**Product**
A small bench dry bath heater with a lid, for warming 1.5 ml sample tubes.

**Who needs it**
Small laboratories and teaching benches that now queue for one large heater. They want one per workplace.

**What it must do**
- Hold at least 12 closed tubes: body 10.8 mm, length 39 to 41 mm. Screw-cap tubes 45 mm long must also fit under the shut lid.
- Run at any setting from 37 to 100 °C and hold it within 1 °C.
- Heat from 25 to 100 °C, empty, within 15 minutes.
- Show set and actual temperature and time together. The keys must work with gloves.
- The lid opens with one hand under 1 N and stays open. With the unit held, it survives 10 N pushing its free edge back.
- Take 60 N on any tube, as when a cap is pressed shut.
- The part that holds the tubes comes out for cleaning and survives 121 °C steam.

**Limits**
- Lid shut: 130 mm wide, 180 mm deep, 110 mm high.
- Mass: 0.7 kg without adapter.
- Supply: our stock adapter, 24 V DC, 2.5 A, barrel plug 5.5 x 2.5 mm.

**Safety and surroundings**
- No single control fault may take the hot metal above 140 °C.
- Plastics enclosing the circuits are rated UL 94 V-0.
- 5 ml of water spilt on top must not reach the circuits.
- It is wiped with 70% ethanol.

**Business**
- 3,000 a year.
- Factory cost at most $60, with tooling paid back over 6,000 units.
- We are a small laboratory instrument maker. Two people assemble with hand tools, so every screw must be reachable with a straight driver.

---

**What the brief comes down to**

The adapter gives 60 W, and that caps the heating rate. The hot metal must therefore be light, and well insulated from a plastic housing. The loads are a 60 N thumb on a corner tube and a 10 N push on the open lid. Water will land on top, next to the heat and the keys.

**1. Put the panel in front of the tubes**

A panel beside the tubes loses. Of the 130 mm allowed, two 2.5 mm walls and a 75.6 mm collar round the tube block leave 49 mm, or 73 mm with the block turned, before any edge round the panel. A display with all four readings is 70 mm long, and five keys in a row take 73.5 mm. In line, the housing is 115 x 160 mm. The panel slopes 25° towards the user.

**2. Fifteen wells in an aluminium block**

The panel already sets the width, so a fifth column of wells costs none. The block is 71 x 47 x 32 mm, with 3 x 5 wells at 14 by 15 mm.
- Each well is 11.0 mm across, 0.1 mm off the tube's wall, then cones down to the tip.
- It is 31 mm deep, so a 39 mm tube stands 8 mm proud for the fingers.
- The block holds about 75 cm³ of metal: 203 g in aluminium. Brass would be 640 g and leave only 60 g for everything else.

**3. Keep the heater out of the removable block**

A heater inside the block would need a plug undone at every cleaning, and would go into the steam with it. Instead a fixed 10 mm aluminium plate carries heater, sensor and thermostat. The block is screwed down dry on it with two M2.5 x 30 screws.
- Heater: 12 ohm, so 24²/12 = 48 W and 2 A. That leaves 0.5 A for the electronics.
- Block and plate: 312 g x 0.9 J/gK = 281 J/K. Over 75 K at 48 W that is 7.3 minutes before losses.
- The 30 mm ceramic heater sits in a shallow recess. A steel clamp presses it through a small silicone pad, which evens out the force on the brittle plate.

**4. Stop a runaway without the controller**

A bimetal thermostat on the plate sits in series with the heater. It opens at 120 °C and stays open until it is reset by hand. That leaves 20 °C above the top setting and 20 °C below the limit.

**5. Hold the heat away from the plastic**

The plate stands on four glass-filled PPS standoffs, 20 mm high. Each passes about 0.3 x 31 mm² x 75 K / 20 mm = 0.035 W. Stainless steel ones would pass nearly 2 W each into the plastic posts.

The shell's collar is 0.4 mm from the block, so the shell is flame-retardant polycarbonate; ABS softens near 100 °C. The base is behind the standoffs and can be the cheaper ABS V0.

The collar must be concentric with the block to keep that gap. The posts have 3.8 mm holes for M3 screws, so the hot stack floats 0.4 mm. The collar's skirt centres the plate's spigot with about 0.14 mm a side, and only then are the screws tightened.

**6. Keep spills out**

- Collar, deck and skirt are one moulding with no joint. The skirt squeezes a silicone sponge gasket on the plate's rim from 4 to 2.7 mm.
- Every thread in the plate is blind.
- One unbroken film covers keys and display. It closes the panel's openings, so it must be V-0 like the shell, and plain polyester film has no such rating. I take flame-retardant polycarbonate film of a grade rated V-0 at 0.25 mm. It rests on black tape, and tactile switches work through it. Separate keycaps would need five sealed openings and more parts.
- The hinge trough has no opening into the case. A kerb sends water out at its ends, clear of switch and socket.
- The base has openings in each of its three bays, so water that gets in runs out.

**7. A lid with its hinge moulded in**

A loose lid needs bench space and a second hand. A metal hinge with a spring adds parts and screws. For the cost aim, two pins are moulded on the lid's sprung ears and snap into the shell with the lid half open.

The lid's weight balances near 68°. It opens to 108°, so it stays there without a latch. The ceiling is 14.4 mm above the block; a 45 mm tube stands 14 mm proud.

**Making**

- Shell: injection moulded, with a slide for each row of vents and one for the rear. The board's screw pilots are square to the sloped panel, so they are drilled in a jig.
- Base: injection moulded in two halves. Wells, slots and tie bridges all form along the pull.
- Lid: injection moulded and polished, clear smoked polycarbonate.
- Feet: compression moulded EPDM.
- Block and heat plate: milled, drilled, tapped and anodised. No casting tool to pay back.
- Heater clamp: laser-cut stainless strip, bent.
- Lifting rod: turned from stainless bar. It screws into the block, which fingers can't grip inside the collar.
- Film, gasket and pad: cut on cheap steel-rule dies. The tape's slits are too narrow for a rule, so it is laser-cut.
- Control board: FR4, etched and populated.
- Wiring: three harnesses, cut, stripped and fitted with plugs for the board.
- Bought: heater, thermistor, thermostat, standoffs, sponge tape, hot-surface label, display, tactile switches, rocker switch, DC socket and screws.

**Assembly**

1. Pot the thermistor in the plate. Fit standoffs, heater, pad, clamp and thermostat.
2. Screw the stack loosely to the base and stick on the gasket.
3. Wind sponge tape round the skirt. Screw the finished board into the shell; fit switch, socket, tape, film and hot-surface label. Solder the supply wires to switch and socket.
4. Plug in the wires, lower the shell, and drive four screws from below. Tighten the stack's screws, then press the feet into the case screws' wells.
5. Lower in the block and screw it down. Snap on the lid. Calibrate at two temperatures.

**Check against the brief**

- 12 tubes: met, 15.
- 45 mm tubes under the lid: to be tested. The nominal 0.4 mm to spare can be used up by tolerances. If so, the lid must grow; 14 mm of height is free.
- 37 to 100 °C, within 1 °C: to be tested.
- Heat-up in 15 minutes: to be tested. Even with 15 W lost throughout, 281 x 75 / 33 gives 10.6 minutes.
- Readings together: met, four fields. Gloved keys: to be tested; they are 12 and 13 mm across. I estimate 3 N a press through the V-0 film, where 0.125 mm polyester would need 2.3 N, and the click shrinks to about 0.1 N. If gloves hide it, the board needs a beeper.
- Lid under 1 N and stays open: met, about 0.16 N at the front edge.
- 10 N on the open lid: to be tested. Each ear's nose takes 10 x 76 / 5.7 / 2 = 67 N. I estimate 46 MPa in the ears at 13 N, against a yield of 60. If they crack, they must be thicker.
- 60 N on a tube: to be tested. A corner tube puts 40 N on the nearest post, 1 MPa in its 40 mm² wall; the floor's give is unknown and must be worked out before tooling. All wells lie inside the feet, so it does not tip.
- Block removable: met. 121 °C steam: to be tested on the anodising.
- Size: met, 115 x 161 x 96 mm including the rocker, within 130 x 180 x 110.
- Mass: met, 0.6 kg of 0.7.
- Supply: met, 2 A of 2.5 for the heater, and the socket takes the plug.
- 140 °C limit: to be tested for overshoot after the thermostat opens, above all with the block out. Too much calls for one that opens lower.
- V-0: given by the grades of shell, base and panel film, but not shown for the switch and socket bodies that close the rear. Both must be ordered in V-0.
- 5 ml spill: to be tested. Water running down the sides can enter the vents; if it reaches live parts, the shell needs a ledge above the vents.
- Ethanol: to be tested on the polycarbonate, above all on the film, which bends at every key press, and on the label's glue.
- Cost and tooling payback: not costed. The moulded hinge, single film, ABS base and rule dies serve them, but both need quotes before tools are ordered.
- 3,000 a year: not shown. Two people must build about 12 a working day, so assembly has to be timed.
- Straight driver: met for every screw; the base's wells are 6.4 mm wide, the heads 5.6.

**Trade-offs and open points**

- Pushed sideways, or with an ear pressed in, the lid comes off.
- An unheld unit tips long before the lid sees 10 N. With the block at 100 °C that can burn someone, so the manual must say to hold the unit before pushing the open lid back; opening it takes only about 0.16 N. This stays open: the buyer must say whether a warning will do, or the hinge must give way first.
- The thermostat is reset only with the case open.
- The collar's rim will get hot. It lies flush beside the block, which has to be hot, so a wider gap would spare no finger; a hot-surface label on the film warns of both. The rim's temperature has yet to be worked out.
- Without a fan, cooling is slow.
- Bleach attacks the block.

design.py (build123d, millimetres) builds the pieces and their assembly, and ends with product, the parts list, where each made piece names the folder of its shop programs. Its other words: bodies: what moves as one, the first standing still; joins: how the copies of a body hold; joints: a tree, each at 0 in the pose drawn; after: joints that move first; holds_by: the pair that keeps a setting, or hand, or load; flexible: thin and springy; stops: copies that meet at the end of a range; followers: pushed along until they touch; springs: their two ends; order: each copy with the way it comes from, and how far; show: about six seconds of the product at work; comes_out: pulls right out; along: threaded on before the wire is fixed; beside: lies by the product; in_place: wound, tied or threaded where it sits; yearly: how many are made in a year; spec: the ratings, loads, sizes and flows of such a product; turn: leaves its place by turning; harnesses: wires and cables with their ends, holds and runs, cut to length. Part 1 of 2:

FILE: design.py
"""Mini dry bath: a 48 W heat block for fifteen 1.5 ml tubes under a hinged lid."""
import math
from functools import cache

from build123d import *


# Housing
WALL, DRAFT = 2.5, 1
FLOOR, SEAM, DECK, TOP = 6, 19, 72.5, 80  # heights of the underside, the seam, the deck and the collar
SECTIONS = [(SEAM, 57.5, -80, 80, 31, 19), (46, 54.5, -75, 77.5, 31, 19), (74, 47, -64, 71.5, 31, 22)]  # z, half width, front, rear, front and rear corner radius
CREST, SLOPE, CREST_R, EDGE_R = -16.5, 25, 10, 5  # the panel falls forward from the crest
BASE_DRAFT, BASE_R = 3, 9
LIP, LIP_H, PLAY = 1.2, 1.5, 0.2  # half lap at the seam
VENTS, VENT_PITCH, VENT_L, VENT_W, VENT_LEAN, VENT_Y, VENT_Z = 10, 6.9, 17, 3.8, 20, 21.8, 29.5
FLOOR_VENTS, FLOOR_VENT_L, FLOOR_VENT_W = 7, 32, 3
DRAIN_Y, DRAIN_D = 60, 4  # drains the bay behind the ribs
RIB_T, RIB_Z = 1.4, 17  # two ribs carry the hot stack's posts from wall to wall
BRIDGES, BRIDGE_L, BRIDGE_W, BRIDGE_T = [(x, -22) for x in (-12, 12)], 7, 3, 1.5  # for cable ties; the windows under them drain the front bay
BRIDGE_Z = FLOOR + WALL + 2 * BRIDGE_T
CLIPS, CLIP_X, CLIP_Z, CLIP_SLOT, CLIP_H = (10, 60), 49.5, 42, 3.6, 6  # notched ribs that pinch the supply wires
REAR_Y, REAR_Z, REAR_W, REAR_SILL, REAR_WALL = 76, 34, 48, 24, 2  # flat for switch and socket
SWITCH_X, SOCKET_X = -10, 13
SOCKET_NECK, SOCKET_FLATS, SOCKET_LEN, SOCKET_TAIL = 12, 11, 14, 18.5  # takes a barrel plug 5.5 x 2.5
ROCKER_L, ROCKER_W, ROCKER_RIM, ROCKER_CUT_L, ROCKER_CUT_W, ROCKER_DEPTH, ROCKER_TILT = 21, 15, 2, 19.2, 13, 12.5, 10
ROCKER_PANEL_MIN, ROCKER_PANEL_MAX, ROCKER_TAB_W, ROCKER_TAB_L, ROCKER_TABS = 0.8, 2.5, 4.8, 7.5, [[0, 0], [7, 0]]
ROCKER_TAIL = ROCKER_DEPTH + ROCKER_TAB_L
ROCKER_EASE = 0.2  # the switch's snap wedges need a longer cut-out in a panel over 1.5 thick
ROCKER_PIVOT, ROCKER_R, ROCKER_UNDER = ROCKER_RIM / 2, ROCKER_CUT_L / 2 - 1.3, 2
ROCKER_STOP = ROCKER_PIVOT - ROCKER_R * math.sin(math.asin(ROCKER_UNDER / ROCKER_R) + math.radians(ROCKER_TILT))  # the floor on which either end of the rocker lands
GUIDE_D, GUIDE_L, PLUNGER_D, PLUNGER_PLAY, PLUNGER_TRAVEL = 4, 8.5, 2.4, 0.1, 2  # the rocker's stem guides a greased, round-nosed plunger
CLICK_WIRE, CLICK_RATE, CLICK_FREE, CLICK_FITTED = 0.3, 1, 9, 6  # the coil spring behind the plunger
ROCKER_TAB_T, KNIFE_Z, CONTACT_L = 0.8, -9.6, 3.4  # the middle tab ends in a round knife edge, the other in the fixed contact
BLADE_T, BLADE_L, BLADE_TAIL, BLADE_NECK, BLADE_TILT = 0.4, 5, 3, 3.2, 20  # the contact blade tips over as the plunger passes the knife edge
BLADE_TOP = ROCKER_TAB_T / 2 + BLADE_T
BLADE_OFF = KNIFE_Z + Vector(BLADE_L, BLADE_TOP - BLADE_T).rotate(Axis.Z, -BLADE_TILT).Y  # its tip lies on the housing's floor
BLADE_ON = KNIFE_Z + Vector(BLADE_L, BLADE_TOP).rotate(Axis.Z, BLADE_TILT).Y  # its tip lies under the fixed contact
PLUNGER_REACH = ((ROCKER_PIVOT - KNIFE_Z) * math.cos(math.radians(BLADE_TILT)) - BLADE_TOP - PLUNGER_D / 2) / math.cos(math.radians(BLADE_TILT + ROCKER_TILT))  # from the pivot to the nose's centre
FEET = [(x, y) for y in (-55.5, 55.5) for x in (-41.5, 41.5)]
FOOT_D, FOOT_R, LOBES, GROOVE_W, GROOVE_H = 18, 2.5, 6, 1.2, 2
STEM_D, STEM_H, BARB_D, BARB_H = 7.8, 8, 9, 3.5  # the foot's barbed stem plugs the case screw's well
CASE_SCREWS = [(x, y, 40 if y < 0 else 58) for x, y in FEET]  # where the base's posts meet the shell's bosses
BOSS_D, BOSS_PILOT, BOSS_DEEP, POST_MOUTH, POST_BORE, POST_WALL = 6, 2.5, 11.5, 8, 6.4, 1.6
POST_HOLE = 3.8  # lets the hot stack float until the collar has centred it

# Block and collar
BLOCK_Y, BLOCK_L, BLOCK_W, BLOCK_H, BLOCK_R, BLOCK_BREAK = 21, 71, 47, 32, 0.6, 0.3
WELL_D, WELL_DEEP, WELL_BORE, WELL_TIP, WELL_LEAD = 11, 31, 13, 2.1, 0.5  # tube 1.5 hole, 0.1 off the tube's wall, cone and tip
WELL_CONE = Vector(WELL_D / 2, WELL_DEEP - WELL_TIP - WELL_BORE)  # from the tip's centre to the bore's foot
WELL_LEAN = math.degrees(math.atan2(WELL_CONE.X, WELL_CONE.Y) - math.asin(WELL_TIP / WELL_CONE.length))
WELLS = [(14 * i, 15 * j) for j in (-1, 0, 1) for i in range(-2, 3)]
BLOCK_SCREWS, SCREW_BORE = [(-21, -7.5), (21, 7.5)], 5
SCREW_L, SCREW_SEAT, SCREW_HOLE, SCREW_LEAD = 30, 25, 2.7, 3.4  # M2.5 cap screws, long enough to be started with the fingers
LIFT_AT, LIFT_D, LIFT_CORE, LIFT_THREAD, LIFT_DEEP = (7, 7.5), 5, 4.2, 10, 14  # M5 for the lifting rod
ROD_D, ROD_L, ROD_THREAD, ROD_NECK, ROD_RELIEF, ROD_BREAK, ROD_KNURL = 6.35, 100, 8, 3.8, 2, 0.6, 12  # held by its knurled end, the block hangs square in the collar
ROD_AT = (-70, 84, ROD_D / 2)  # it lies behind the unit
AIR, COLLAR_WALL, COLLAR_R = 0.4, 1.9, 3
POCKET_L, POCKET_W = BLOCK_L + 2 * AIR, BLOCK_W + 2 * AIR
COLLAR_L, COLLAR_W = POCKET_L + 2 * COLLAR_WALL, POCKET_W + 2 * COLLAR_WALL

# Hot stack
PLATE_L, PLATE_W, PLATE_T, PLATE_R = 82, 58, 10, 5
SPIGOT, SPIGOT_H, SPIGOT_LEAD = (POCKET_L + 0.3, POCKET_W + 0.3, 1.5), 4.5, 0.5  # length, width, corner: it centres the plate in the foot of the collar's drafted skirt
RIM_T = PLATE_T - SPIGOT_H
PLATE_TOP = TOP - BLOCK_H
PLATE_Z = PLATE_TOP - PLATE_T
STANDOFFS = [(x, y) for y in (-20, 20) for x in (-31, 31)]
STANDOFF_FLATS, STANDOFF_H, STANDOFF_THREAD, STUD_L = 6, 20, 7, 6
STANDOFF_Z = PLATE_Z - STANDOFF_H
STACK_SCREWS = [(x, BLOCK_Y + y, STANDOFF_Z) for x, y in STANDOFFS]
POSTS = CASE_SCREWS + STACK_SCREWS
M3_HOLE, TAP_DEEP, CORE_DEEP = 3.4, 7, 8  # all threads in the plate are blind, so that no drip passes the gasket
HEATER, HEATER_T, HEATER_LEADS, VOLTS, HEATER_OHMS = 30, 2, 4, 24, 12  # 48 W
SEAT, SEAT_DEEP, SEAT_RELIEF = HEATER + 0.6, 0.6, 6.35  # recess that locates the heater, relieved at its corners
PAD, PAD_T, PAD_SQUEEZE = (10, 10, 2), 5, 0.2  # a small silicone block presses the heater on with about 80 N
CLAMP_T, CLAMP_R, CLAMP_W, CLAMP_L, CLAMP_SPAN, CLAMP_SCREW = 1.21, 1.25, 26, 53, 31, 21.5
CLAMP_DROP = HEATER_T - SEAT_DEEP + PAD_T * (1 - PAD_SQUEEZE)
CLAMP_SCREWS = [(0, -CLAMP_SCREW), (0, CLAMP_SCREW)]
CUTOUT_X, CUTOUT_PITCH = -28, 24
CUTOUT_SCREWS = [(CUTOUT_X, -CUTOUT_PITCH / 2), (CUTOUT_X, CUTOUT_PITCH / 2)]
PROBE_X, PROBE_D, PROBE_L, PROBE_HOLE, PROBE_DEEP = 22, 3, 25, 3.2, 20  # under the block, clear of the heater
GASKET_T, GASKET_SQUEEZE = 4, 0.32  # the collar's skirt presses it with about 30 N
GASKET = (PLATE_L, PLATE_W, PLATE_R), SPIGOT  # outside and inside
GASKET_Z = PLATE_Z + RIM_T
SKIRT_Z = GASKET_Z + GASKET_T * (1 - GASKET_SQUEEZE)
SLEEVE_T, SLEEVE_H = 5, 20  # one turn of sponge tape round the skirt

# Lid, drawn shut about its hinge
HINGE_Y, HINGE_Z, OPEN = 65.5, 70, 108
RIM = DECK - HINGE_Z
LID_L, LID_W, LID_H, LID_R, LID_EDGE, LID_WALL = 86, 63, 23.5, 8.5, 3.5, 2
LID_ROOF = 1.6  # clears screw-cap tubes 45 long
LID_Y = BLOCK_Y - HINGE_Y
LEAF_W, LEAF_T, EAR_R, GUSSET_H = 59, 2.5, 4, 10
EAR_T, EAR_RISE, EAR_BLEND, EAR_ROOT = 3.4, 15, 8, 2  # ears stout and blended enough to bear the lid being forced back
SLIT_X, SLIT_W, SLIT_L = 25.5, 1.5, 12.9  # a slit lets each ear spring inward over its catch with about 17 N
PIN_D, PIN_L, PIN_PLAY, EAR_GAP = 3.6, 2.5, 0.3, 0.7
TIP_D, TIP_RAMP, CATCH = 2.2, 26, 0.8  # the pins' ramped tips snap under the deck with the lid half open; pushed sideways, it frees one of them
CRADLE_X = LEAF_W / 2 + PIN_L + PLAY
NOSE_AT, NOSE_R, TROUGH_FRONT, TROUGH_DEEP, TROUGH_RAMP = 7, 1.5, 5.5, 9, 5.5  # each ear's nose stops on the trough's front wall
TROUGH_Z = HINGE_Z - TROUGH_DEEP
KERB_Y, KERB_L, KERB_H = 72, 51, 4  # what runs into the trough leaves at its ends, beside switch and socket
NOSE_ANGLE = OPEN - 90 - math.degrees(math.asin((TROUGH_FRONT - NOSE_R) / NOSE_AT))

# Panel, in its own plane about the middle key
PANEL = Location((0, CREST, DECK), (SLOPE, 0, 0)) * Pos(0, -41)
FILM_T, TAPE_T = 0.25, 0.05  # one unbroken film, rated V-0 at this thickness, on black double-sided tape that shuts the backlight in
RECESS = FILM_T + TAPE_T
OVERLAY = [(-49.5, -14, 22), (49.5, -14, 22), (41.3, 38, 2), (-41.3, 38, 2)]  # corners and their radii
LABEL, LABEL_T, LABEL_AT = [(-6, 0, 1), (6, 0, 1), (0, 10.4, 1)], 0.1, (34, 27.3)  # hot-surface label, on the film between display and block
KEYS = [(-30, 12), (-15, 12), (0, 12), (15, 12), (31, 13)]  # x, diameter
KEY_TRAVEL, KEY_GAP, KEY_H, KEY_FREE, KEY_ROOT = 0.25, 0.05, 7, 0.75, 3  # the switch, and the slit and root of the tape's tongue over it
WINDOW_Y, WINDOW_L, WINDOW_W = 19, 67.5, 14
LCD_L, LCD_W, LCD_T, LCD_PIN_Y = 70, 18, 6.8, 26  # it lies flat on the board and backs the film
LCD_PIN_X = [2.54 * i for i in (-4, -3, -2, -1, 0, 2, 3)]  # five for the driver, two for the backlight
READING = [(" 18.9", -29.5, 2.8, 5.4), ("100.0", -27.5, -3.8, 3.9), ("30:00", 12, 2.8, 5.4), ("30:00", 13, -3.8, 3.9)]  # text, x, y, height
BOARD_L, BOARD_W, BOARD_Y, BOARD_T = 74, 49, 12.5, 1.6
BOARD_SCREWS = [(-22.5, -8), (22.5, -8), (-30, 33.5), (30, 33.5)]
BOARD_HOLE, BOARD_BOSS, BOARD_PILOT, BOARD_PILOT_DEEP = 2.5, 4.5, 1.8, 5.5
BOARD_DROP = RECESS + KEY_GAP + KEY_H
BOARD = PANEL * Pos(0, 0, -BOARD_DROP - BOARD_T)
BOARD_TOP = PANEL * Pos(0, 0, -BOARD_DROP)
REAR = Location((0, REAR_Y, REAR_Z), (DRAFT - 90, 0, 0))

UP, DOWN = (Align.CENTER, Align.CENTER, Align.MIN), (Align.CENTER, Align.CENTER, Align.MAX)


def rounded(corners):
    """A polygon from corners (x, y, radius)."""
    with BuildSketch() as outline:
        Polygon(*[c[:2] for c in corners], align=None)
        for x, y, r in corners:
            fillet(outline.vertices().sort_by_distance((x, y, 0))[0], r)
    return outline.sketch


def plan(section, inset=0):
    """The housing seen from above, at one of its sections."""
    _, half, front, rear, r_front, r_rear = section
    x, y0, y1 = half - inset, front + inset, rear - inset
    return rounded([(-x, y0, r_front - inset), (x, y0, r_front - inset), (x, y1, r_rear - inset), (-x, y1, r_rear - inset)])


def hull(inset):
    """Bowed walls under the deck and the sloped panel, with a round edge between them."""
    with BuildPart() as body:
        for section in SECTIONS:
            with BuildSketch(Plane.XY.offset(section[0])):
                add(plan(section, inset))
        loft()
        crest = Vector(CREST + inset * math.tan(math.radians(SLOPE / 2)), DECK - inset)
        foot = crest - Vector(80, 0).rotate(Axis.Z, SLOPE)
        with BuildSketch(Plane.YZ) as roof:
            Polygon((90, 0), (90, crest.Y), crest, foot, (foot.X, 0), align=None)
            fillet(roof.vertices().sort_by_distance(crest)[0], CREST_R - inset)
        extrude(amount=70, both=True, mode=Mode.INTERSECT)
        walls = body.faces().filter_by(GeomType.BSPLINE).edges()
        roofs = body.faces().filter_by(lambda f: f.normal_at().Z > 0.8).edges()
        fillet([e for e in roofs if e in walls], EDGE_R - inset)
    return body.part


def hollows(wall, rear_wall):
    """The hinge trough and the rear flat, each grown by its wall."""
    front, lean = HINGE_Y - TROUGH_FRONT, TROUGH_DEEP * math.tan(math.radians(DRAFT / 2))
    with BuildPart() as cut:
        with BuildSketch(Plane.YZ):
            Polygon((front - TROUGH_RAMP, TOP), (front - TROUGH_RAMP, DECK), (front - lean, HINGE_Z), (front, TROUGH_Z), (90, TROUGH_Z), (90, TOP), align=None)
            offset(amount=wall, kind=Kind.INTERSECTION)
        extrude(amount=LEAF_W, both=True)
        with BuildSketch(Plane.XY.offset(TROUGH_Z - wall)):
            Rectangle(LEAF_W + 2 * (EAR_GAP + wall), 200)
        extrude(amount=20, taper=-DRAFT / 2, mode=Mode.INTERSECT)
        with BuildSketch(Plane.XY.offset(REAR_SILL - wall)):
            with Locations((0, REAR_Y - rear_wall + (REAR_Z - REAR_SILL + wall) * math.tan(math.radians(DRAFT)))):
                Rectangle(REAR_W + 2 * wall, 10, align=(Align.CENTER, Align.MIN))
        extrude(amount=40, taper=-DRAFT)
    return cut.part


@cache
def shell_outside():
    """The shell's outer form, solid."""
    with BuildPart() as cuts:
        add(hollows(0, 0))
        with BuildSketch(Plane.XY.offset(TROUGH_Z)):  # kerb
            with Locations((0, KERB_Y)):
                Rectangle(KERB_L, 10, align=(Align.CENTER, Align.MIN))
        extrude(amount=KERB_H, taper=DRAFT, mode=Mode.SUBTRACT)
    with BuildPart() as form:
        add(hull(0))
        with BuildSketch(Plane.XY.offset(TOP)):
            with Locations((0, BLOCK_Y)):
                RectangleRounded(COLLAR_L, COLLAR_W, COLLAR_R)
        extrude(amount=DECK - TOP, taper=-DRAFT)
        fillet(form.faces().filter_by(Plane.XY).sort_by(Axis.Z)[-2].inner_wires()[0].edges(), 1)
        fillet(form.edges().group_by(Axis.Z)[-1], 1)
        add(cuts.part, mode=Mode.SUBTRACT)
        with BuildSketch(Plane.YZ):  # cradles for the lid's pins
            with Locations((HINGE_Y, HINGE_Z + PIN_D / 2)):
                SlotCenterToCenter(PIN_D, PIN_D + PIN_PLAY, rotation=90)
        extrude(amount=CRADLE_X, both=True, mode=Mode.SUBTRACT)
        with BuildSketch(Plane(PANEL).offset(-RECESS)):  # recess for the overlay
            offset(rounded(OVERLAY), PLAY)
        extrude(amount=2, dir=(0, 0, 1), mode=Mode.SUBTRACT)
    return form.part


@cache
def shell_room():
    """All that is hollow in the shell, from the seam up through the collar."""
    with BuildPart() as clips:
        with BuildSketch(Plane.XY.offset(CLIP_Z - CLIP_H + CLIP_SLOT / 2)):
            with Locations(*[(CLIP_X - CLIP_SLOT, y) for y in CLIPS]):
                Rectangle(10, RIB_T - 0.3, align=(Align.MIN, Align.CENTER))
        extrude(amount=TOP - CLIP_Z, taper=-DRAFT / 2)
        with BuildSketch(Plane.XZ):
            with Locations((CLIP_X, CLIP_Z - CLIP_H / 2)):
                SlotCenterToCenter(CLIP_H, CLIP_SLOT, rotation=90)
        extrude(amount=-REAR_Y, mode=Mode.SUBTRACT)
    with BuildPart() as room:
        add(hull(WALL))
        add([hollows(WALL, REAR_WALL), clips.part], mode=Mode.SUBTRACT)
        with BuildSketch(Plane.XY.offset(HINGE_Z - EAR_R)):  # pads that close the cradles and catches off from the inside
            with Locations((0, HINGE_Y - EAR_R)):
                Rectangle(2 * (CRADLE_X + CATCH + REAR_WALL), 15, align=(Align.CENTER, Align.MIN))
        extrude(amount=EAR_R + RIM, taper=-DRAFT, mode=Mode.SUBTRACT)
        with BuildSketch(Plane.XY.offset(SEAM)):  # rebate for the base's lip
            add(plan(SECTIONS[0], LIP))
        extrude(amount=LIP_H)
        with BuildSketch(Plane.XY.offset(SKIRT_Z)):  # the collar runs on down to the gasket
            with Locations((0, BLOCK_Y)):
                RectangleRounded(COLLAR_L, COLLAR_W, COLLAR_R)
        extrude(amount=DECK - SKIRT_Z, taper=-DRAFT / 2, mode=Mode.SUBTRACT)
        with BuildSketch(Plane.XY.offset(TOP)):
            with Locations((0, BLOCK_Y)):
                RectangleRounded(POCKET_L, POCKET_W, BLOCK_R + AIR)
        extrude(amount=SKIRT_Z - TOP - 1, taper=-DRAFT / 2)
        with Locations(*CASE_SCREWS):  # bosses
            Cone(BOSS_D / 2, BOSS_D / 2 + 0.2, BOSS_DEEP + 5, align=UP, mode=Mode.SUBTRACT)
            Cone(BOSS_PILOT / 2, BOSS_PILOT / 2 - 0.1, BOSS_DEEP, align=UP)
        for x, y in BOARD_SCREWS:  # bosses for the board, buttressed so that they draw straight down
            for rise, grow, buttress in ((0, 0, 0), (BOARD_DROP - 1, 0.3, 3)):
                with BuildSketch(Plane(BOARD_TOP).offset(rise)):
                    with Locations((x, y + buttress / 2)):
                        RectangleRounded(BOARD_BOSS + grow, BOARD_BOSS + buttress, 2)
            loft(mode=Mode.SUBTRACT)
    return room.part


def panel_holes():
    """Openings for the display and the five switches."""
    with BuildPart() as holes:
        with BuildSketch(Plane(PANEL).offset(-RECESS)):
            with Locations((0, WINDOW_Y + 0.7)):
                RectangleRounded(LCD_L + 1, LCD_W + 2, 0.5)
            for x, d in KEYS:
                with Locations((x, 0)):
                    Circle(d / 2 + PLAY)
        extrude(amount=WALL + 0.5, dir=(0, 0, -1))
    return holes.part


def vents(side):
    """Ten slanted slots through one side wall."""
    with BuildPart() as slots:
        with BuildSketch(Plane.YZ.offset(side * 50)):
            with Locations((VENT_Y, VENT_Z)):
                with GridLocations(VENT_PITCH, 1, VENTS, 1):
                    SlotOverall(VENT_L, VENT_W, rotation=90 + VENT_LEAN)
        extrude(amount=side * 12)
    return slots.part


def rear_holes():
    """Cut-outs for the rocker switch and the DC socket, and the catches for the pins' tips, which drain to the rear."""
    with BuildPart() as holes:
        with BuildSketch(Plane.XZ.offset(5 - REAR_Y)):
            with Locations((SOCKET_X, REAR_Z)):
                Circle(SOCKET_NECK / 2 + 0.1)
                Rectangle(20, SOCKET_FLATS + 0.2, mode=Mode.INTERSECT)
            with Locations((SWITCH_X, REAR_Z)):
                Rectangle(ROCKER_CUT_L + ROCKER_EASE, ROCKER_CUT_W)
        extrude(amount=-14)
        with BuildSketch(Plane.YZ.offset(CRADLE_X)):
            with Locations((HINGE_Y + 10, HINGE_Z)):
                SlotCenterToCenter(20, TIP_D + PIN_PLAY)
        mirror(extrude(amount=CATCH + 2 * PLAY), Plane.YZ)
    return holes.part


def make_shell():
    with BuildPart() as shell:
        add(shell_outside())
        for cut in (shell_room(), panel_holes(), vents(-1), vents(1), rear_holes()):
            add(cut, mode=Mode.SUBTRACT)
        with Locations(BOARD_TOP):  # pilots square to the panel are drilled after moulding
            with Locations(*BOARD_SCREWS):
                Cylinder(BOARD_PILOT / 2, BOARD_PILOT_DEEP, align=UP, mode=Mode.SUBTRACT)
    return shell.part


def tray(inset):
    """The base's outer form, or the room in it."""
    with BuildPart() as form:
        with BuildSketch(Plane.XY.offset(SEAM)):
            add(plan(SECTIONS[0], inset))
        extrude(amount=FLOOR + inset - SEAM, taper=BASE_DRAFT)
        fillet(form.edges().group_by(Axis.Z)[0], BASE_R - inset)
    return form.part


def base_wells():
    """Wells under the posts, in which the screw heads sit, and the openings in the floor."""
    with BuildPart() as wells:
        for x, y, top in POSTS:
            with Locations((x, y, FLOOR)):
                Cone(POST_MOUTH / 2, POST_BORE / 2, top - WALL - FLOOR, align=UP)
                Cylinder(POST_HOLE / 2, top - FLOOR, align=UP)
        with BuildSketch(Plane.XY.offset(FLOOR)):
            with Locations((0, BLOCK_Y)):
                with GridLocations(2 * FLOOR_VENT_W, 1, FLOOR_VENTS, 1):
                    SlotOverall(FLOOR_VENT_L, FLOOR_VENT_W, rotation=90)
            with Locations((0, DRAIN_Y)):
                Circle(DRAIN_D / 2)
        extrude(amount=WALL)
        with BuildSketch(Plane.XY.offset(FLOOR + WALL + BRIDGE_T)):
            with Locations(*BRIDGES):
                Rectangle(BRIDGE_W, BRIDGE_L - 2 * BRIDGE_T)
        extrude(amount=-WALL - BRIDGE_T, taper=-DRAFT)
    return wells.part


def make_base():
    with BuildPart() as ribs:
        with BuildSketch(Plane.XY.offset(RIB_Z)):
            with Locations(*[(0, BLOCK_Y + y) for x, y in STANDOFFS if x > 0]):
                Rectangle(2 * SECTIONS[0][1], RIB_T)
        extrude(amount=FLOOR - RIB_Z, taper=-DRAFT)
        add(tray(WALL / 2), mode=Mode.INTERSECT)
    with BuildPart() as base:
        add(tray(0))
        add(tray(WALL), mode=Mode.SUBTRACT)
        with BuildSketch(Plane.XY.offset(SEAM)):  # lip
            add(plan(SECTIONS[0], LIP + PLAY))
            add(plan(SECTIONS[0], WALL), mode=Mode.SUBTRACT)
        extrude(amount=LIP_H - PLAY)
        for x, y, top in POSTS:
            with Locations((x, y, FLOOR + 1)):
                Cone(POST_MOUTH / 2 + POST_WALL, POST_BORE / 2 + POST_WALL, top - FLOOR - 1, align=UP)
            fillet(base.edges(Select.NEW), 1)
        add(ribs.part)
        with Locations(*[(x, y, FLOOR + WALL) for x, y in BRIDGES]):
            Box(BRIDGE_W, BRIDGE_L, 2 * BRIDGE_T, align=UP)
        add(base_wells(), mode=Mode.SUBTRACT)
    return base.part


def make_foot():
    with BuildPart() as foot:
        Cylinder(FOOT_D / 2, FLOOR, align=UP)
        fillet(foot.edges().group_by(Axis.Z)[0], FOOT_R)
        Cone(FOOT_D / 4, FOOT_D / 4 - 0.5, GROOVE_H + 0.5, align=UP, mode=Mode.SUBTRACT)
        with PolarLocations(FOOT_D / 3, LOBES):
            Box(FOOT_D / 2, GROOVE_W, GROOVE_H, align=UP, mode=Mode.SUBTRACT)
        with Locations((0, 0, FLOOR)):
            Cylinder(STEM_D / 2, STEM_H, align=UP)
            with Locations(*[(0, 0, STEM_H - n * BARB_H) for n in (1, 2)]):
                Cone(BARB_D / 2, STEM_D / 2, BARB_H, align=UP)
            Cylinder(STEM_D / 5, STEM_H, align=UP, mode=Mode.SUBTRACT)
    return foot.part


def hood(wall, roof):
    """The lid's outer form, or the room in it."""
    with BuildPart() as form:
        with BuildSketch(Plane.XY.offset(RIM)):
            with Locations((0, LID_Y)):
                RectangleRounded(LID_L - 2 * wall, LID_W - 2 * wall, LID_R - wall)
        extrude(amount=LID_H - roof, taper=DRAFT)
        fillet(form.edges().group_by(Axis.Z)[-1], LID_EDGE - wall)
    return form.part


def make_lid():
    back, side, top = LID_Y + LID_W / 2 - 1, LEAF_W / 2, RIM + GUSSET_H
    lean = GUSSET_H * math.tan(math.radians(DRAFT))
    blend = Vector(-math.sqrt((EAR_BLEND + EAR_R) ** 2 - (EAR_BLEND - RIM) ** 2), RIM - EAR_BLEND)  # centre of the arc from rim to knuckle
    with BuildPart() as pin:
        Cylinder(PIN_D / 2, PIN_L, align=UP)
        Cylinder(TIP_D / 2, PIN_L + PLAY + CATCH, align=UP)
        split(bisect_by=Plane((TIP_D / 2, 0, PIN_L), z_dir=Vector(0, 0, -1).rotate(Axis.Y, TIP_RAMP)))
    with BuildPart() as ear:
        with BuildSketch(Plane.YZ):  # knuckle with its nose, and the gusset that ties it to the hood
            with BuildSketch(mode=Mode.PRIVATE) as rounds:
                Circle(EAR_R)
                with Locations((0, RIM)):
                    Circle(LEAF_T)
                with PolarLocations(NOSE_AT, 1, NOSE_ANGLE):
                    Circle(NOSE_R)
            make_hull(rounds.sketch.edges())
            with BuildLine():
                Polyline((back, top), (back, RIM), (blend.X, RIM))
                under = TangentArc((blend.X, RIM), blend.normalized() * EAR_R, tangent=(1, 0))
                Polyline(under @ 1, (0, 0), (0, RIM + LEAF_T))
                TangentArc((0, RIM + LEAF_T), (back, top), tangent=Vector(-1, 0).rotate(Axis.Z, -EAR_RISE))
            make_face()
        extrude(amount=side)
        with BuildSketch(Plane.XZ):  # its drafted section
            Polygon((side, -top), (side, RIM), (side - lean, top), (side - EAR_T + lean, top), (side - EAR_T, RIM), (side - EAR_T + lean, -top), align=None)
        extrude(amount=20, both=True, mode=Mode.INTERSECT)
        with Locations(Location((side, 0, 0), (OPEN / 2, 90, 0))):
            add(pin.part)
    with BuildPart() as lid:
        add(hood(0, 0))
        with Locations((0, back / 2, RIM)):  # leaf
            Box(LEAF_W - EAR_T, -back, LEAF_T, align=UP)
        fillet(lid.edges().filter_by(Axis.X).sort_by_distance((0, back + 1, RIM + LEAF_T))[0], 1)
        with BuildSketch():
            with GridLocations(2 * SLIT_X, 1, 2, 1):
                SlotOverall(2 * SLIT_L, SLIT_W, rotation=90)
        extrude(amount=top, mode=Mode.SUBTRACT)
        add(ear.part)
        mirror(ear.part, Plane.YZ)
        fillet([lid.edges().sort_by_distance((x, back + 1, RIM + GUSSET_H / 2))[0] for x in (-side, side)], EAR_ROOT)
        add(hood(LID_WALL, LID_ROOF), mode=Mode.SUBTRACT)
    return lid.part


def make_block():
    with BuildPart() as well:
        with BuildSketch(Plane.XZ):
            with BuildLine():
                tip = CenterArc((0, WELL_TIP - WELL_DEEP), WELL_TIP, -90, 90 - WELL_LEAN)
                Polyline(tip @ 1, (WELL_D / 2, -WELL_BORE), (WELL_D / 2, -WELL_LEAD), (WELL_D / 2 + WELL_LEAD, 0), (0, 0), tip @ 0)
            make_face()
        revolve(axis=Axis.Z)
    with BuildPart() as block:
        with BuildSketch():
            RectangleRounded(BLOCK_L, BLOCK_W, BLOCK_R)
        extrude(amount=-BLOCK_H)
        with Locations(*BLOCK_SCREWS):
            Hole(SCREW_BORE / 2, BLOCK_H - SCREW_SEAT)
        with Locations(LIFT_AT):
            CounterBoreHole(LIFT_CORE / 2, LIFT_D / 2, LIFT_THREAD, LIFT_DEEP)
        chamfer(block.edges().group_by(Axis.Z)[-1] + block.edges().group_by(Axis.Z)[0], BLOCK_BREAK)
        with Locations(*[(x, y, SCREW_SEAT - BLOCK_H) for x, y in BLOCK_SCREWS]):
            CounterSinkHole(SCREW_HOLE / 2, SCREW_LEAD / 2, counter_sink_angle=118)
        with Locations(*WELLS):
            add(well.part, mode=Mode.SUBTRACT)
    return block.part


def make_lifting_rod():
    with BuildPart() as rod:
        Cylinder(ROD_D / 2, ROD_L, align=UP)
        Cylinder(ROD_NECK / 2, ROD_RELIEF, align=DOWN)
        with Locations((0, 0, -ROD_THREAD)):
            Cylinder(LIFT_D / 2, ROD_THREAD - ROD_RELIEF, align=UP)  # M5
        ends = rod.edges().group_by(Axis.Z)
        chamfer(ends[0] + ends[-1], ROD_BREAK)
    return rod.part


def make_heat_plate():
    with BuildPart() as plate:
        with BuildSketch():
            RectangleRounded(*SPIGOT)
        extrude(amount=-SPIGOT_H)
        chamfer(plate.edges().group_by(Axis.Z)[-1], SPIGOT_LEAD)
        with BuildSketch(Plane.XY.offset(-PLATE_T)):
            RectangleRounded(PLATE_L, PLATE_W, PLATE_R)
        extrude(amount=RIM_T)
        with BuildSketch(Plane.XY.offset(-PLATE_T)):
            Rectangle(SEAT, SEAT)
            with GridLocations(SEAT - SEAT_RELIEF / 2, SEAT - SEAT_RELIEF / 2, 2, 2):
                Circle(SEAT_RELIEF / 2)
        extrude(amount=SEAT_DEEP, mode=Mode.SUBTRACT)
        with Locations(*BLOCK_SCREWS):
            CounterSinkHole(2.05 / 2, SCREW_LEAD / 2, CORE_DEEP, 90)
            Hole(2.5 / 2, TAP_DEEP)  # M2.5
        with Locations(Location((0, 0, -PLATE_T), (180, 0, 0))):
            with Locations(*STANDOFFS, *CLAMP_SCREWS, *CUTOUT_SCREWS):
                CounterBoreHole(2.5 / 2, 3 / 2, TAP_DEEP, CORE_DEEP)  # M3
        with Locations(Location((PROBE_X, -PLATE_W / 2, RIM_T / 2 - PLATE_T), (90, 0, 0))):
            Cylinder(PROBE_HOLE / 2, PROBE_DEEP, align=DOWN, mode=Mode.SUBTRACT)
    return plate.part


def make_heater_clamp():
    t, web, end = CLAMP_T, (CLAMP_SPAN + CLAMP_T) / 2, CLAMP_L / 2
    with BuildPart() as clamp:
        with BuildSketch(Plane.YZ):
            with BuildLine():
                FilletPolyline((-end, -t / 2), (-web, -t / 2), (-web, -CLAMP_DROP - t / 2), (web, -CLAMP_DROP - t / 2), (web, -t / 2), (end, -t / 2), radius=CLAMP_R + t / 2)
            trace(line_width=t)
        extrude(amount=CLAMP_W / 2, both=True)
        with Locations(*CLAMP_SCREWS):
            Hole(M3_HOLE / 2)
    return clamp.part


def make_heater_pad():
    with BuildPart() as pad:
        with BuildSketch():
            RectangleRounded(*PAD)
        extrude(amount=-PAD_T)
    return pad.part


def frame(outside, inside, thick):
    with BuildPart() as ring:
        with BuildSketch():
            RectangleRounded(*outside)
            RectangleRounded(*inside, mode=Mode.SUBTRACT)
        extrude(amount=thick)
    return ring.part


def make_gasket():
    return frame(*GASKET, GASKET_T)


def make_overlay():
    with BuildPart() as overlay:
        with BuildSketch():
            add(rounded(OVERLAY))
        extrude(amount=FILM_T)
    return overlay.part


def make_overlay_tape():
    with BuildPart() as tape:
        with BuildSketch():
            add(rounded(OVERLAY))
            with Locations((0, WINDOW_Y)):
                Rectangle(WINDOW_L, WINDOW_W, mode=Mode.SUBTRACT)
            for x, d in KEYS:  # a tongue under each key keeps the button from denting the film
                with Locations((x, 0)):
                    Circle(d / 2 + KEY_FREE, mode=Mode.SUBTRACT)
                    Circle(d / 2)
                    Rectangle(KEY_ROOT, d / 2 + 2 * KEY_FREE, align=(Align.CENTER, Align.MIN))
        extrude(amount=TAPE_T)
    return tape.part


def make_board():
    with BuildPart() as board:
        with BuildSketch():
            with Locations((0, BOARD_Y)):
                Rectangle(BOARD_L, BOARD_W)
            with Locations(*BOARD_SCREWS):
                Circle(BOARD_HOLE / 2, mode=Mode.SUBTRACT)
            with Locations(*[(x, LCD_PIN_Y) for x in LCD_PIN_X]):
                Circle(0.5, mode=Mode.SUBTRACT)
        extrude(amount=BOARD_T)
    return board.part


# Bought parts
def make_standoff():
    with BuildPart() as standoff:
        with BuildSketch():
            RegularPolygon(STANDOFF_FLATS / 2, 6, major_radius=False)
        extrude(amount=STANDOFF_H)
        Hole(3 / 2, STANDOFF_THREAD)  # M3
        with Locations((0, 0, STANDOFF_H)):
            Cylinder(3 / 2, STUD_L, align=UP)
    return standoff.part


def make_insulation_sleeve():
    return frame((COLLAR_L + 2 * SLEEVE_T, COLLAR_W + 2 * SLEEVE_T, COLLAR_R + SLEEVE_T), (COLLAR_L, COLLAR_W, COLLAR_R), SLEEVE_H)


def make_hot_label():
    with BuildPart() as label:
        with BuildSketch():
            add(rounded(LABEL))
        extrude(amount=LABEL_T)
        with BuildSketch():  # its black print, drawn as openings: three waves over a bar
            with Locations((0, 1.9)):
                Rectangle(6, 0.6)
            for x in (-1.8, 0, 1.8):
                with BuildLine():
                    FilletPolyline((x, 2.8), (x + 0.4, 3.5), (x - 0.4, 4.5), (x, 5.2), radius=0.5)
                trace(line_width=0.5)
        extrude(amount=LABEL_T, mode=Mode.SUBTRACT)
    return label.part


def make_display():
    with BuildPart() as display:
        with Locations((0, WINDOW_Y)):
            Box(LCD_L, LCD_W, LCD_T, align=UP)
        with Locations(*[(x, LCD_PIN_Y) for x in LCD_PIN_X]):
            Box(0.6, 0.6, 3, align=DOWN)
    return display.part


def make_display_digits():
    lit = {" ": "", "0": "abcdef", "1": "bc", "3": "abcdg", "8": "abcdefg", "9": "abcdfg"}
    bars = dict(a=(0, 2), b=(1, 1), c=(1, -1), d=(0, -2), e=(-1, -1), f=(-1, 1), g=(0, 0))
    with BuildPart() as digits:
        with BuildSketch(Plane.XY.offset(LCD_T)):
            for text, x, y, h in READING:
                for sign in text:
                    if sign in lit:
                        for u, v in map(bars.get, lit[sign]):
                            with Locations((x + 0.24 * h * u, WINDOW_Y + y + 0.22 * h * v)):
                                Rectangle(*((0.12 * h, 0.38 * h) if u else (0.32 * h, 0.12 * h)))
                    else:
                        with Locations(*[(x - 0.38 * h, WINDOW_Y + y + v * h) for v in ((-0.44,) if sign == "." else (-0.2, 0.2))]):
                            Rectangle(0.12 * h, 0.12 * h)
                    x += h * (0.88 if sign in lit else 0.12)
        extrude(amount=0.05)
    return digits.part


def make_heater():
    with BuildPart() as heater:
        Box(HEATER, HEATER, HEATER_T, align=DOWN)
    return heater.part


def make_thermistor():
    with BuildPart() as probe:
        Cylinder(PROBE_D / 2, PROBE_L, align=DOWN)
    return probe.part


def make_key_body():
    with BuildPart() as body:
        Box(6, 6, 3.5, align=UP)
        with GridLocations(7.5, 4.5, 2, 2):
            Box(1.5, 0.7, 0.3, align=UP)
        with Locations((0, 0, 3.5)):
            Hole(1.85, 1.3)
    return body.part


def make_key_button():
    with BuildPart() as button:
        with Locations((0, 0, KEY_H)):
            Cylinder(1.75, KEY_H - 2.7, align=DOWN)
    return button.part


def make_cutout_body():
    with BuildPart() as body:
        with Locations((0, 0, 11)):
            Cylinder(7.5, 6.5, align=DOWN)
            Cylinder(7, 10.4, align=DOWN)
            Cylinder(1.2, 4, align=UP)  # reset button
    return body.part


def make_cutout_cap():
    with BuildPart() as cap:
        Cylinder(8.5, 1.5, align=UP)
        Cylinder(7.4, 4.5, align=UP)
        with Locations((0, 0, 4.5)):
            Hole(7, 3.9)
    return cap.part


def make_cutout_bracket():
    with BuildPart() as bracket:
        with BuildSketch(Plane.XZ):
            Polygon((0, 1.5), (8.6, 1.5), (8.8, 0), (16, 0), (16, 0.6), (9.2, 0.6), (9, 2.1), (0, 2.1), align=None)
            mirror(about=Plane.YZ)
        extrude(amount=15, both=True)
        with BuildSketch():
            Ellipse(16, 10)
            Circle(7.6, mode=Mode.SUBTRACT)
            with GridLocations(CUTOUT_PITCH, 1, 2, 1):
                Circle(M3_HOLE / 2, mode=Mode.SUBTRACT)
        extrude(amount=5, mode=Mode.INTERSECT)
    return bracket.part


def make_cutout_tabs():
    with BuildPart() as tabs:
        with Locations((-6, 0, 11), (6, 0, 11)):
            Box(0.8, 6.3, 9, align=UP)
        with Locations((-3.9, 0, 11), (3.9, 0, 11)):
            Box(5, 6.3, 0.8, align=UP)
    return tabs.part


def make_socket_body():
    with BuildPart() as body:
        Cylinder(SOCKET_NECK / 2, SOCKET_LEN, align=DOWN)
        Box(SOCKET_NECK, SOCKET_FLATS, 2 * SOCKET_LEN, mode=Mode.INTERSECT)
        Cylinder(6.9, 2, align=UP)
        with Locations((0, 0, 2)):
            Cylinder(3.15, 10, align=DOWN, mode=Mode.SUBTRACT)
    return body.part


def make_socket_contacts():
    with BuildPart() as metal:
        with Locations((0, 0, -8)):
            Cylinder(2.45 / 2, 9, align=UP)
        with Locations(*[(0, y, -SOCKET_LEN) for y in (-4, 0, 4)]):
            Box(2.2, 0.4, SOCKET_TAIL - SOCKET_LEN, align=DOWN)
    return metal.part


def make_socket_nut():
    with BuildPart() as nut:
        with BuildSketch(Plane.XY.offset(-REAR_WALL)):
            RegularPolygon(7, 6, major_radius=False, rotation=30)
            Circle(SOCKET_NECK / 2, mode=Mode.SUBTRACT)
        extrude(amount=-4.3)
    return nut.part


def make_rocker_housing():
    with BuildPart() as housing:
        with Locations((0, 0, ROCKER_RIM / 2)):
            Box(ROCKER_L, ROCKER_W, ROCKER_RIM)
        fillet(housing.edges().filter_by(Axis.Z), 1)
        chamfer(housing.faces().sort_by(Axis.Z)[-1].edges(), 0.5)
        with Locations((0, 0, -ROCKER_DEPTH / 2)):
            Box(ROCKER_CUT_L - 0.3, ROCKER_CUT_W - 0.3, ROCKER_DEPTH)
        with BuildSketch(Plane.XZ):  # snap wedges at both ends; their slopes take every panel thickness
            end = ROCKER_CUT_L / 2 - 0.2
            Polygon((end, -ROCKER_PANEL_MIN), (end + 0.75, -ROCKER_PANEL_MAX - 0.4), (end, -ROCKER_DEPTH * 0.65), align=None)
            mirror(about=Plane.YZ)
        extrude(amount=ROCKER_CUT_W * 0.22, both=True)
        with Locations((0, 0, ROCKER_STOP)):  # well for the rocker
            Box(ROCKER_CUT_L - 2.3, ROCKER_CUT_W - 1.7, ROCKER_L, align=(Align.CENTER, Align.CENTER, Align.MIN), mode=Mode.SUBTRACT)
        with Locations((0, 0, BLADE_OFF)):  # chamber for the blade
            Box(ROCKER_CUT_L - 2.3, ROCKER_TAB_W + 2 * PLAY, ROCKER_L, align=UP, mode=Mode.SUBTRACT)
        with Locations(Location((0, 0, ROCKER_PIVOT), (90, 0, 0))):
            Cylinder(0.65, ROCKER_CUT_W - 0.8, mode=Mode.SUBTRACT)  # the rocker's pivots snap in here
        add(make_switch_contacts(), mode=Mode.SUBTRACT)
    return housing.part


def make_switch_contacts():
    with BuildPart() as metal:
        with BuildSketch(Plane.XZ):
            with Locations((0, KNIFE_Z)):  # knife edge
                Circle(ROCKER_TAB_T / 2)
                Rectangle(ROCKER_TAB_T, ROCKER_TAIL + KNIFE_Z, align=(Align.CENTER, Align.MAX))
            with Locations((ROCKER_TABS[1][0] + ROCKER_TAB_T / 2, BLADE_ON)):  # fixed contact
                Rectangle(CONTACT_L, ROCKER_TAB_T, align=(Align.MAX, Align.MIN))
                Rectangle(ROCKER_TAB_T, ROCKER_TAIL + BLADE_ON, align=Align.MAX)
        extrude(amount=ROCKER_TAB_W / 2, both=True)
        with Locations(*[(0, side * ROCKER_TAB_W / 2, KNIFE_Z) for side in (-1, 1)]):  # horns in the blade's notches
            Box(ROCKER_TAB_T, ROCKER_TAB_W - BLADE_NECK - PLAY, 4 * BLADE_TOP)
        with Locations(*[Location((x, y, -ROCKER_DEPTH - ROCKER_TAB_L * 0.6), (0, 90, 0)) for x, y in ROCKER_TABS]):
            Cylinder(ROCKER_TAB_W / 7, 2, mode=Mode.SUBTRACT)
    return metal.part


def make_rocker_rocker():
    r, slope = ROCKER_R, math.tan(math.radians(ROCKER_TILT))
    top = ROCKER_RIM / 2 + 0.3  # height of the V's bottom above the pivot
    with BuildPart() as level:
        with BuildSketch(Plane.XZ):
            Circle(r)
            Polygon((0, top), (r, top + r * slope), (r, -ROCKER_UNDER), (-r, -ROCKER_UNDER), (-r, top + r * slope), align=None, mode=Mode.INTERSECT)
        extrude(amount=ROCKER_CUT_W / 2 - 1, both=True)
        with Locations(Location((0, 0, 0), (90, 0, 0))):
            Cylinder(0.6, ROCKER_CUT_W - 0.9)
        Cylinder(GUIDE_D / 2, GUIDE_L, align=DOWN)
        Cylinder((PLUNGER_D + PLUNGER_PLAY) / 2, GUIDE_L, align=DOWN, mode=Mode.SUBTRACT)
        with BuildSketch(Plane(Location((0.55 * r, 0, top + 0.55 * r * slope), (0, -ROCKER_TILT, 0)))):
            Rectangle(r * 0.4, 0.6)  # I: on
        extrude(amount=-0.2, mode=Mode.SUBTRACT)
        with BuildSketch(Plane(Location((-0.55 * r, 0, top + 0.55 * r * slope), (0, ROCKER_TILT, 0)))):
            Circle(r * 0.2)  # O: off
            Circle(r * 0.2 - 0.5, mode=Mode.SUBTRACT)
        extrude(amount=-0.2, mode=Mode.SUBTRACT)
    with BuildPart() as rocker:
        with Locations(Location((0, 0, ROCKER_PIVOT), (0, -ROCKER_TILT, 0))):
            add(level.part)
    return rocker.part


def make_rocker_spring():
    with BuildPart() as spring:
        Cylinder(PLUNGER_D / 2, CLICK_FITTED, align=UP)
        Hole(PLUNGER_D / 2 - CLICK_WIRE)
    return spring.part


def make_rocker_plunger():
    with BuildPart() as plunger:
        Cylinder(PLUNGER_D / 2, PLUNGER_REACH - CLICK_FITTED, align=DOWN)
        with Locations((0, 0, CLICK_FITTED - PLUNGER_REACH)):
            Sphere(PLUNGER_D / 2)
    return plunger.part


def make_contact_blade():
    with BuildPart() as blade:
        with BuildSketch(Plane.XY.offset(BLADE_TOP)):
            with Locations(((BLADE_L - BLADE_TAIL) / 2, 0)):
                Rectangle(BLADE_L + BLADE_TAIL, ROCKER_TAB_W)
            with GridLocations(1, ROCKER_TAB_W, 1, 2):
                Rectangle(2 * ROCKER_TAB_T, ROCKER_TAB_W - BLADE_NECK, mode=Mode.SUBTRACT)
        extrude(amount=-BLADE_T)
    return blade.part


def make_pan_screw(d, length, head, high, point):
    with BuildPart() as screw:
        Cylinder(head / 2, high, align=UP)
        fillet(screw.edges().group_by(Axis.Z)[-1], high / 2)
        with Locations((0, 0, high)):
            for turn in (0, 90):
                Box(d, d / 4, high / 2, rotation=(0, 0, turn), align=DOWN, mode=Mode.SUBTRACT)
        Cylinder(d / 2, length - point, align=DOWN)
        with Locations((0, 0, -length)):
            Cone(max(d / 2 - point, d / 10), d / 2, point, align=UP)
    return screw.part


def make_block_screw():
    with BuildPart() as screw:
        Cylinder(2.25, 2.5, align=UP)
        Cylinder(1.25, SCREW_L, align=DOWN)
        chamfer(screw.edges().group_by(Axis.Z)[0], 0.3)
        with BuildSketch(Plane.XY.offset(2.5)):
            RegularPolygon(1, 6, major_radius=False)
        extrude(amount=-1.4, mode=Mode.SUBTRACT)
    return screw.part

FLIP = Rot(180, 0, 0)
LID = Location((0, HINGE_Y, HINGE_Z), (-OPEN, 0, 0))
UNDER = Pos(0, BLOCK_Y, PLATE_Z)  # the heat plate's underside
CUTOUT = UNDER * Pos(CUTOUT_X, 0) * Rot(0, 0, 90) * FLIP
PROBE = UNDER * Location((PROBE_X, PROBE_DEEP - PROBE_L - PLATE_W / 2, RIM_T / 2), (90, 0, 0))
SWITCH, SOCKET = REAR * Pos(SWITCH_X, 0), REAR * Pos(SOCKET_X, 0)
PLUNGER = SWITCH * Location((0, 0, ROCKER_PIVOT), (0, -ROCKER_TILT, 0)) * Pos(0, 0, -CLICK_FITTED)
BLADE = SWITCH * Location((0, 0, KNIFE_Z), (0, BLADE_TILT, 0))

if __name__ == "__main__":
    foot, standoff, key_body, key_button = make_foot(), make_standoff(), make_key_body(), make_key_button()
    tapping_screw, stack_screw = make_pan_screw(2.9, 9.5, 5.5, 2.4, 2.3), make_pan_screw(3, 8, 5.6, 2.4, 0.35)
    board_screw, plate_screw, block_screw = make_pan_screw(2.2, 6.5, 4.2, 1.8, 1.8), make_pan_screw(3, 6, 5.6, 2.4, 0.35), make_block_screw()
    assembly = Compound(children=[
        Location() * make_base(),  # Base-1
        Location() * make_shell(),  # Shell-1
        *[Pos(x, y, 0) * foot for x, y in FEET],  # Foot
        *[Pos(x, y, z - WALL) * FLIP * tapping_screw for x, y, z in CASE_SCREWS],  # Base screw
        *[Pos(x, y, z - WALL) * FLIP * stack_screw for x, y, z in STACK_SCREWS],  # Stack screw
        LID * make_lid(),  # Lid-1
        Pos(0, BLOCK_Y, TOP) * make_block(),  # Block-1
        *[Pos(x, BLOCK_Y + y, PLATE_TOP + SCREW_SEAT) * block_screw for x, y in BLOCK_SCREWS],  # Block screw
        Pos(0, BLOCK_Y, PLATE_TOP) * make_heat_plate(),  # Heat plate-1
        Pos(0, BLOCK_Y, GASKET_Z) * make_gasket(),  # Gasket-1
        Pos(0, BLOCK_Y, DECK - WALL - SLEEVE_H) * make_insulation_sleeve(),  # Insulation sleeve-1
        *[Pos(*place) * standoff for place in STACK_SCREWS],  # Standoff
        UNDER * Pos(0, 0, SEAT_DEEP) * make_heater(),  # Heater-1
        UNDER * Pos(0, 0, SEAT_DEEP - HEATER_T) * make_heater_pad(),  # Heater pad-1
        UNDER * make_heater_clamp(),  # Heater clamp-1
        *[UNDER * Pos(x, y, -CLAMP_T) * FLIP * plate_screw for x, y in CLAMP_SCREWS],  # Plate screw
        *[UNDER * Pos(x, y, -0.6) * FLIP * plate_screw for x, y in CUTOUT_SCREWS],  # Plate screw
        PROBE * make_thermistor(),  # Thermistor-1
        CUTOUT * make_cutout_body(),  # Cut-out body-1
        CUTOUT * make_cutout_cap(),  # Cut-out cap-1
        CUTOUT * make_cutout_bracket(),  # Cut-out bracket-1
        CUTOUT * make_cutout_tabs(),  # Cut-out tabs-1
        PANEL * Pos(0, 0, -FILM_T) * make_overlay(),  # Overlay-1
        PANEL * Pos(0, 0, -RECESS) * make_overlay_tape(),  # Overlay tape-1
        PANEL * Pos(*LABEL_AT) * make_hot_label(),  # Hot label-1
        BOARD * make_board(),  # Control board-1
        *[BOARD * Pos(x, y) * FLIP * board_screw for x, y in BOARD_SCREWS],  # Board screw
        BOARD_TOP * make_display(),  # Display-1
        BOARD_TOP * make_display_digits(),  # Display digits-1
        *[BOARD_TOP * Pos(x, 0) * key_body for x, _ in KEYS],  # Key switch
        *[BOARD_TOP * Pos(x, 0) * key_button for x, _ in KEYS],  # Key button
        SWITCH * make_rocker_housing(),  # Power switch-1
        SWITCH * make_switch_contacts(),  # Switch contacts-1
        SWITCH * make_rocker_rocker(),  # Rocker-1
        PLUNGER * make_rocker_spring(),  # Rocker spring-1
        PLUNGER * make_rocker_plunger(),  # Rocker plunger-1
        BLADE * make_contact_blade(),  # Contact blade-1
        SOCKET * make_socket_body(),  # DC socket-1
        SOCKET * make_socket_contacts(),  # Socket contacts-1
        SOCKET * make_socket_nut(),  # Socket nut-1
        Location(ROD_AT, (0, 90, 0)) * make_lifting_rod(),  # Lifting rod-1
    ])


def at(place, x=0, y=0, z=0):
    """A point of a placed part, in the product's frame."""
    return [round(v, 3) for v in (place * Pos(x, y, z)).position]


def way(place, x=0, y=0, z=0):
    """A direction of a placed part, in the product's frame."""
    return at(Rot(*place.orientation), x, y, z)


def copies(name, *numbers):
    return [f"{name}-{n}" for n in numbers]


def put(names, source, travel):
    return {"put": names, "from": source, "travel": travel}


ABOVE, BELOW, BEHIND, INSIDE = [0, 0, 1], [0, 0, -1], way(REAR, z=1), way(REAR, z=-1)
FACE, BACK = way(PANEL, z=1), way(PANEL, z=-1)
LID_FRONT, SCREW_HEAD = at(LID, 0, LID_Y - LID_W / 2, RIM + 10), at(Pos(0, BLOCK_Y, PLATE_TOP + SCREW_SEAT), *BLOCK_SCREWS[0], 2)
UNDONE = 12 * 360  # a block screw is out of its thread
FOUR, FIVE = range(1, 5), range(1, 6)
KEY_NAMES = ["program", "menu", "up", "down", "start"]
TACT, LCD = "tactile switch 6 x 6 x 7, surface mount, 1.6 N", "segment LCD module 70 x 18 with driver and blue LED backlight, 5 V 0.1 W"
THERMOSTAT = "bimetal disc thermostat, 120 C, opens when hot and stays open, manual reset, 10 A"
ROCKER = f"rectangular rocker switch 21 x 15, cut-out 19.2 x 13, 1-pole, 6 A, 3 N, plunger coil {CLICK_RATE} N/mm, free length {CLICK_FREE}"
JACK = "DC barrel socket, panel 5.5 x 2.5, M12, 24 V 5 A"

product = {
    "name": "Mini dry bath heater with lid",
    "yearly": 3000,
    "pieces": {
        "Shell": {"folder": "shell", "material": "PC V0", "finish": "#f3f3f6 plastic"},
        "Base": {"folder": "base", "material": "ABS V0", "finish": "#5c615f plastic"},
        "Foot": {"folder": "foot", "material": "rubber EPDM", "finish": "black rubber"},
        "Lid": {"folder": "lid", "material": "PC", "finish": "#7c7e96 clear"},
        "Block": {"folder": "block", "material": "aluminium 6061-T6", "finish": "anodised aluminium"},
        "Heat plate": {"folder": "heat_plate", "material": "aluminium 6061-T6", "finish": "anodised aluminium"},
        "Lifting rod": {"folder": "lifting_rod", "material": "stainless steel 303", "finish": "stainless steel",
                        "threads": [{"male": True, "d": LIFT_D, "pitch": 0.8, "from": [0, 0, -ROD_THREAD], "to": [0, 0, -ROD_RELIEF]}]},
        "Heater clamp": {"folder": "heater_clamp", "material": "stainless steel 304", "finish": "stainless steel"},
        "Heater pad": {"folder": "heater_pad", "material": "silicone", "finish": "grey rubber"},
        "Gasket": {"folder": "gasket", "material": "foam", "finish": "grey foam"},  # soft closed-cell silicone sponge for 200 C
        "Overlay": {"folder": "overlay", "material": "PC V0", "finish": "#8c9094 clear", "flexible": True},
        "Overlay tape": {"folder": "overlay_tape", "material": "PET", "finish": "#2c3032 plastic", "flexible": True},
        "Control board": {"folder": "board", "material": "FR4", "finish": "green"},
        "Standoff": {"bought": "insulating male-female hexagon standoff M3 x 20 + 6, 6 across flats, PPS", "material": "PPS-GF40", "finish": "black plastic", "grams": 1,
                     "threads": [{"male": False, "d": 3, "pitch": 0.5, "from": [0, 0, 0], "to": [0, 0, STANDOFF_THREAD]},
                                 {"male": True, "d": 3, "pitch": 0.5, "from": [0, 0, STANDOFF_H], "to": [0, 0, STANDOFF_H + STUD_L]}]},
        "Insulation sleeve": {"bought": "self-adhesive silicone sponge tape 20 x 5, for 200 C", "material": "foam", "finish": "black foam", "grams": 6},
        "Hot label": {"bought": "self-adhesive hot-surface warning label, ISO 7010 W017, side 12, laminated polyester", "material": "PET", "finish": "#f5c400 plastic", "grams": 0.01},
        "Display": {"bought": LCD, "material": "glass", "finish": "black plastic", "grams": 12},
        "Display digits": {"bought": LCD, "material": "polariser film", "finish": "#6fa8ff plastic", "grams": 0.01},
        "Key switch": {"bought": TACT, "material": "pa6", "finish": "black plastic", "grams": 0.25},
        "Key button": {"bought": TACT, "material": "pom", "finish": "grey plastic", "grams": 0.06},
        "Heater": {"bought": "ceramic heating plate 30 x 30 x 2, 24 V 48 W", "material": "alumina", "finish": "white ceramic", "grams": 7},  # it and the cut-out lie in thermal paste, which is not drawn
        "Thermistor": {"bought": "NTC thermistor probe 3 x 25, 10 kohm", "material": "stainless steel 304", "finish": "stainless steel", "grams": 1},
        "Cut-out body": {"bought": THERMOSTAT, "material": "phenolic", "finish": "black plastic", "grams": 2.4},
        "Cut-out cap": {"bought": THERMOSTAT, "material": "aluminium", "finish": "aluminium", "grams": 0.8},
        "Cut-out bracket": {"bought": THERMOSTAT, "material": "zinc steel", "finish": "zinc steel", "grams": 1.5},
        "Cut-out tabs": {"bought": THERMOSTAT, "material": "tinned brass", "finish": "tin", "grams": 1.4},
        "Power switch": {"bought": ROCKER, "material": "pa66", "finish": "black plastic", "grams": 1.85},
        "Switch contacts": {"bought": ROCKER, "material": "brass, silver-plated", "finish": "silver", "grams": 0.85},
        "Rocker": {"bought": ROCKER, "material": "pa66", "finish": "black plastic", "grams": 0.7},
        "Rocker spring": {"bought": ROCKER, "material": "spring steel", "finish": "steel", "grams": 0.04},
        "Rocker plunger": {"bought": ROCKER, "material": "brass, nickel-plated", "finish": "nickel", "grams": 0.15},
        "Contact blade": {"bought": ROCKER, "material": "brass, silver-plated", "finish": "silver", "grams": 0.12},
        "DC socket": {"bought": JACK, "material": "pa6, glass-filled", "finish": "black plastic", "grams": 2,
                      "threads": [{"male": True, "d": SOCKET_NECK, "pitch": 1, "from": [0, 0, -SOCKET_LEN], "to": [0, 0, 0]}]},
        "Socket contacts": {"bought": JACK, "material": "brass, nickel-plated", "finish": "nickel", "grams": 0.6},
        "Socket nut": {"bought": JACK, "material": "brass, nickel-plated", "finish": "nickel", "grams": 2,
                       "threads": [{"male": False, "d": SOCKET_NECK, "pitch": 1, "from": [0, 0, -REAR_WALL - 4.3], "to": [0, 0, -REAR_WALL]}]},
        "Base screw": {"bought": "TAPPING 2.9x9.5"},
        "Stack screw": {"bought": "ISO7045 M3x8"},
        "Board screw": {"bought": "TAPPING 2.2x6.5"},
        "Plate screw": {"bought": "ISO7045 M3x6"},
        "Block screw": {"bought": "ISO4762 M2.5x30", "finish": "stainless steel"},
    },
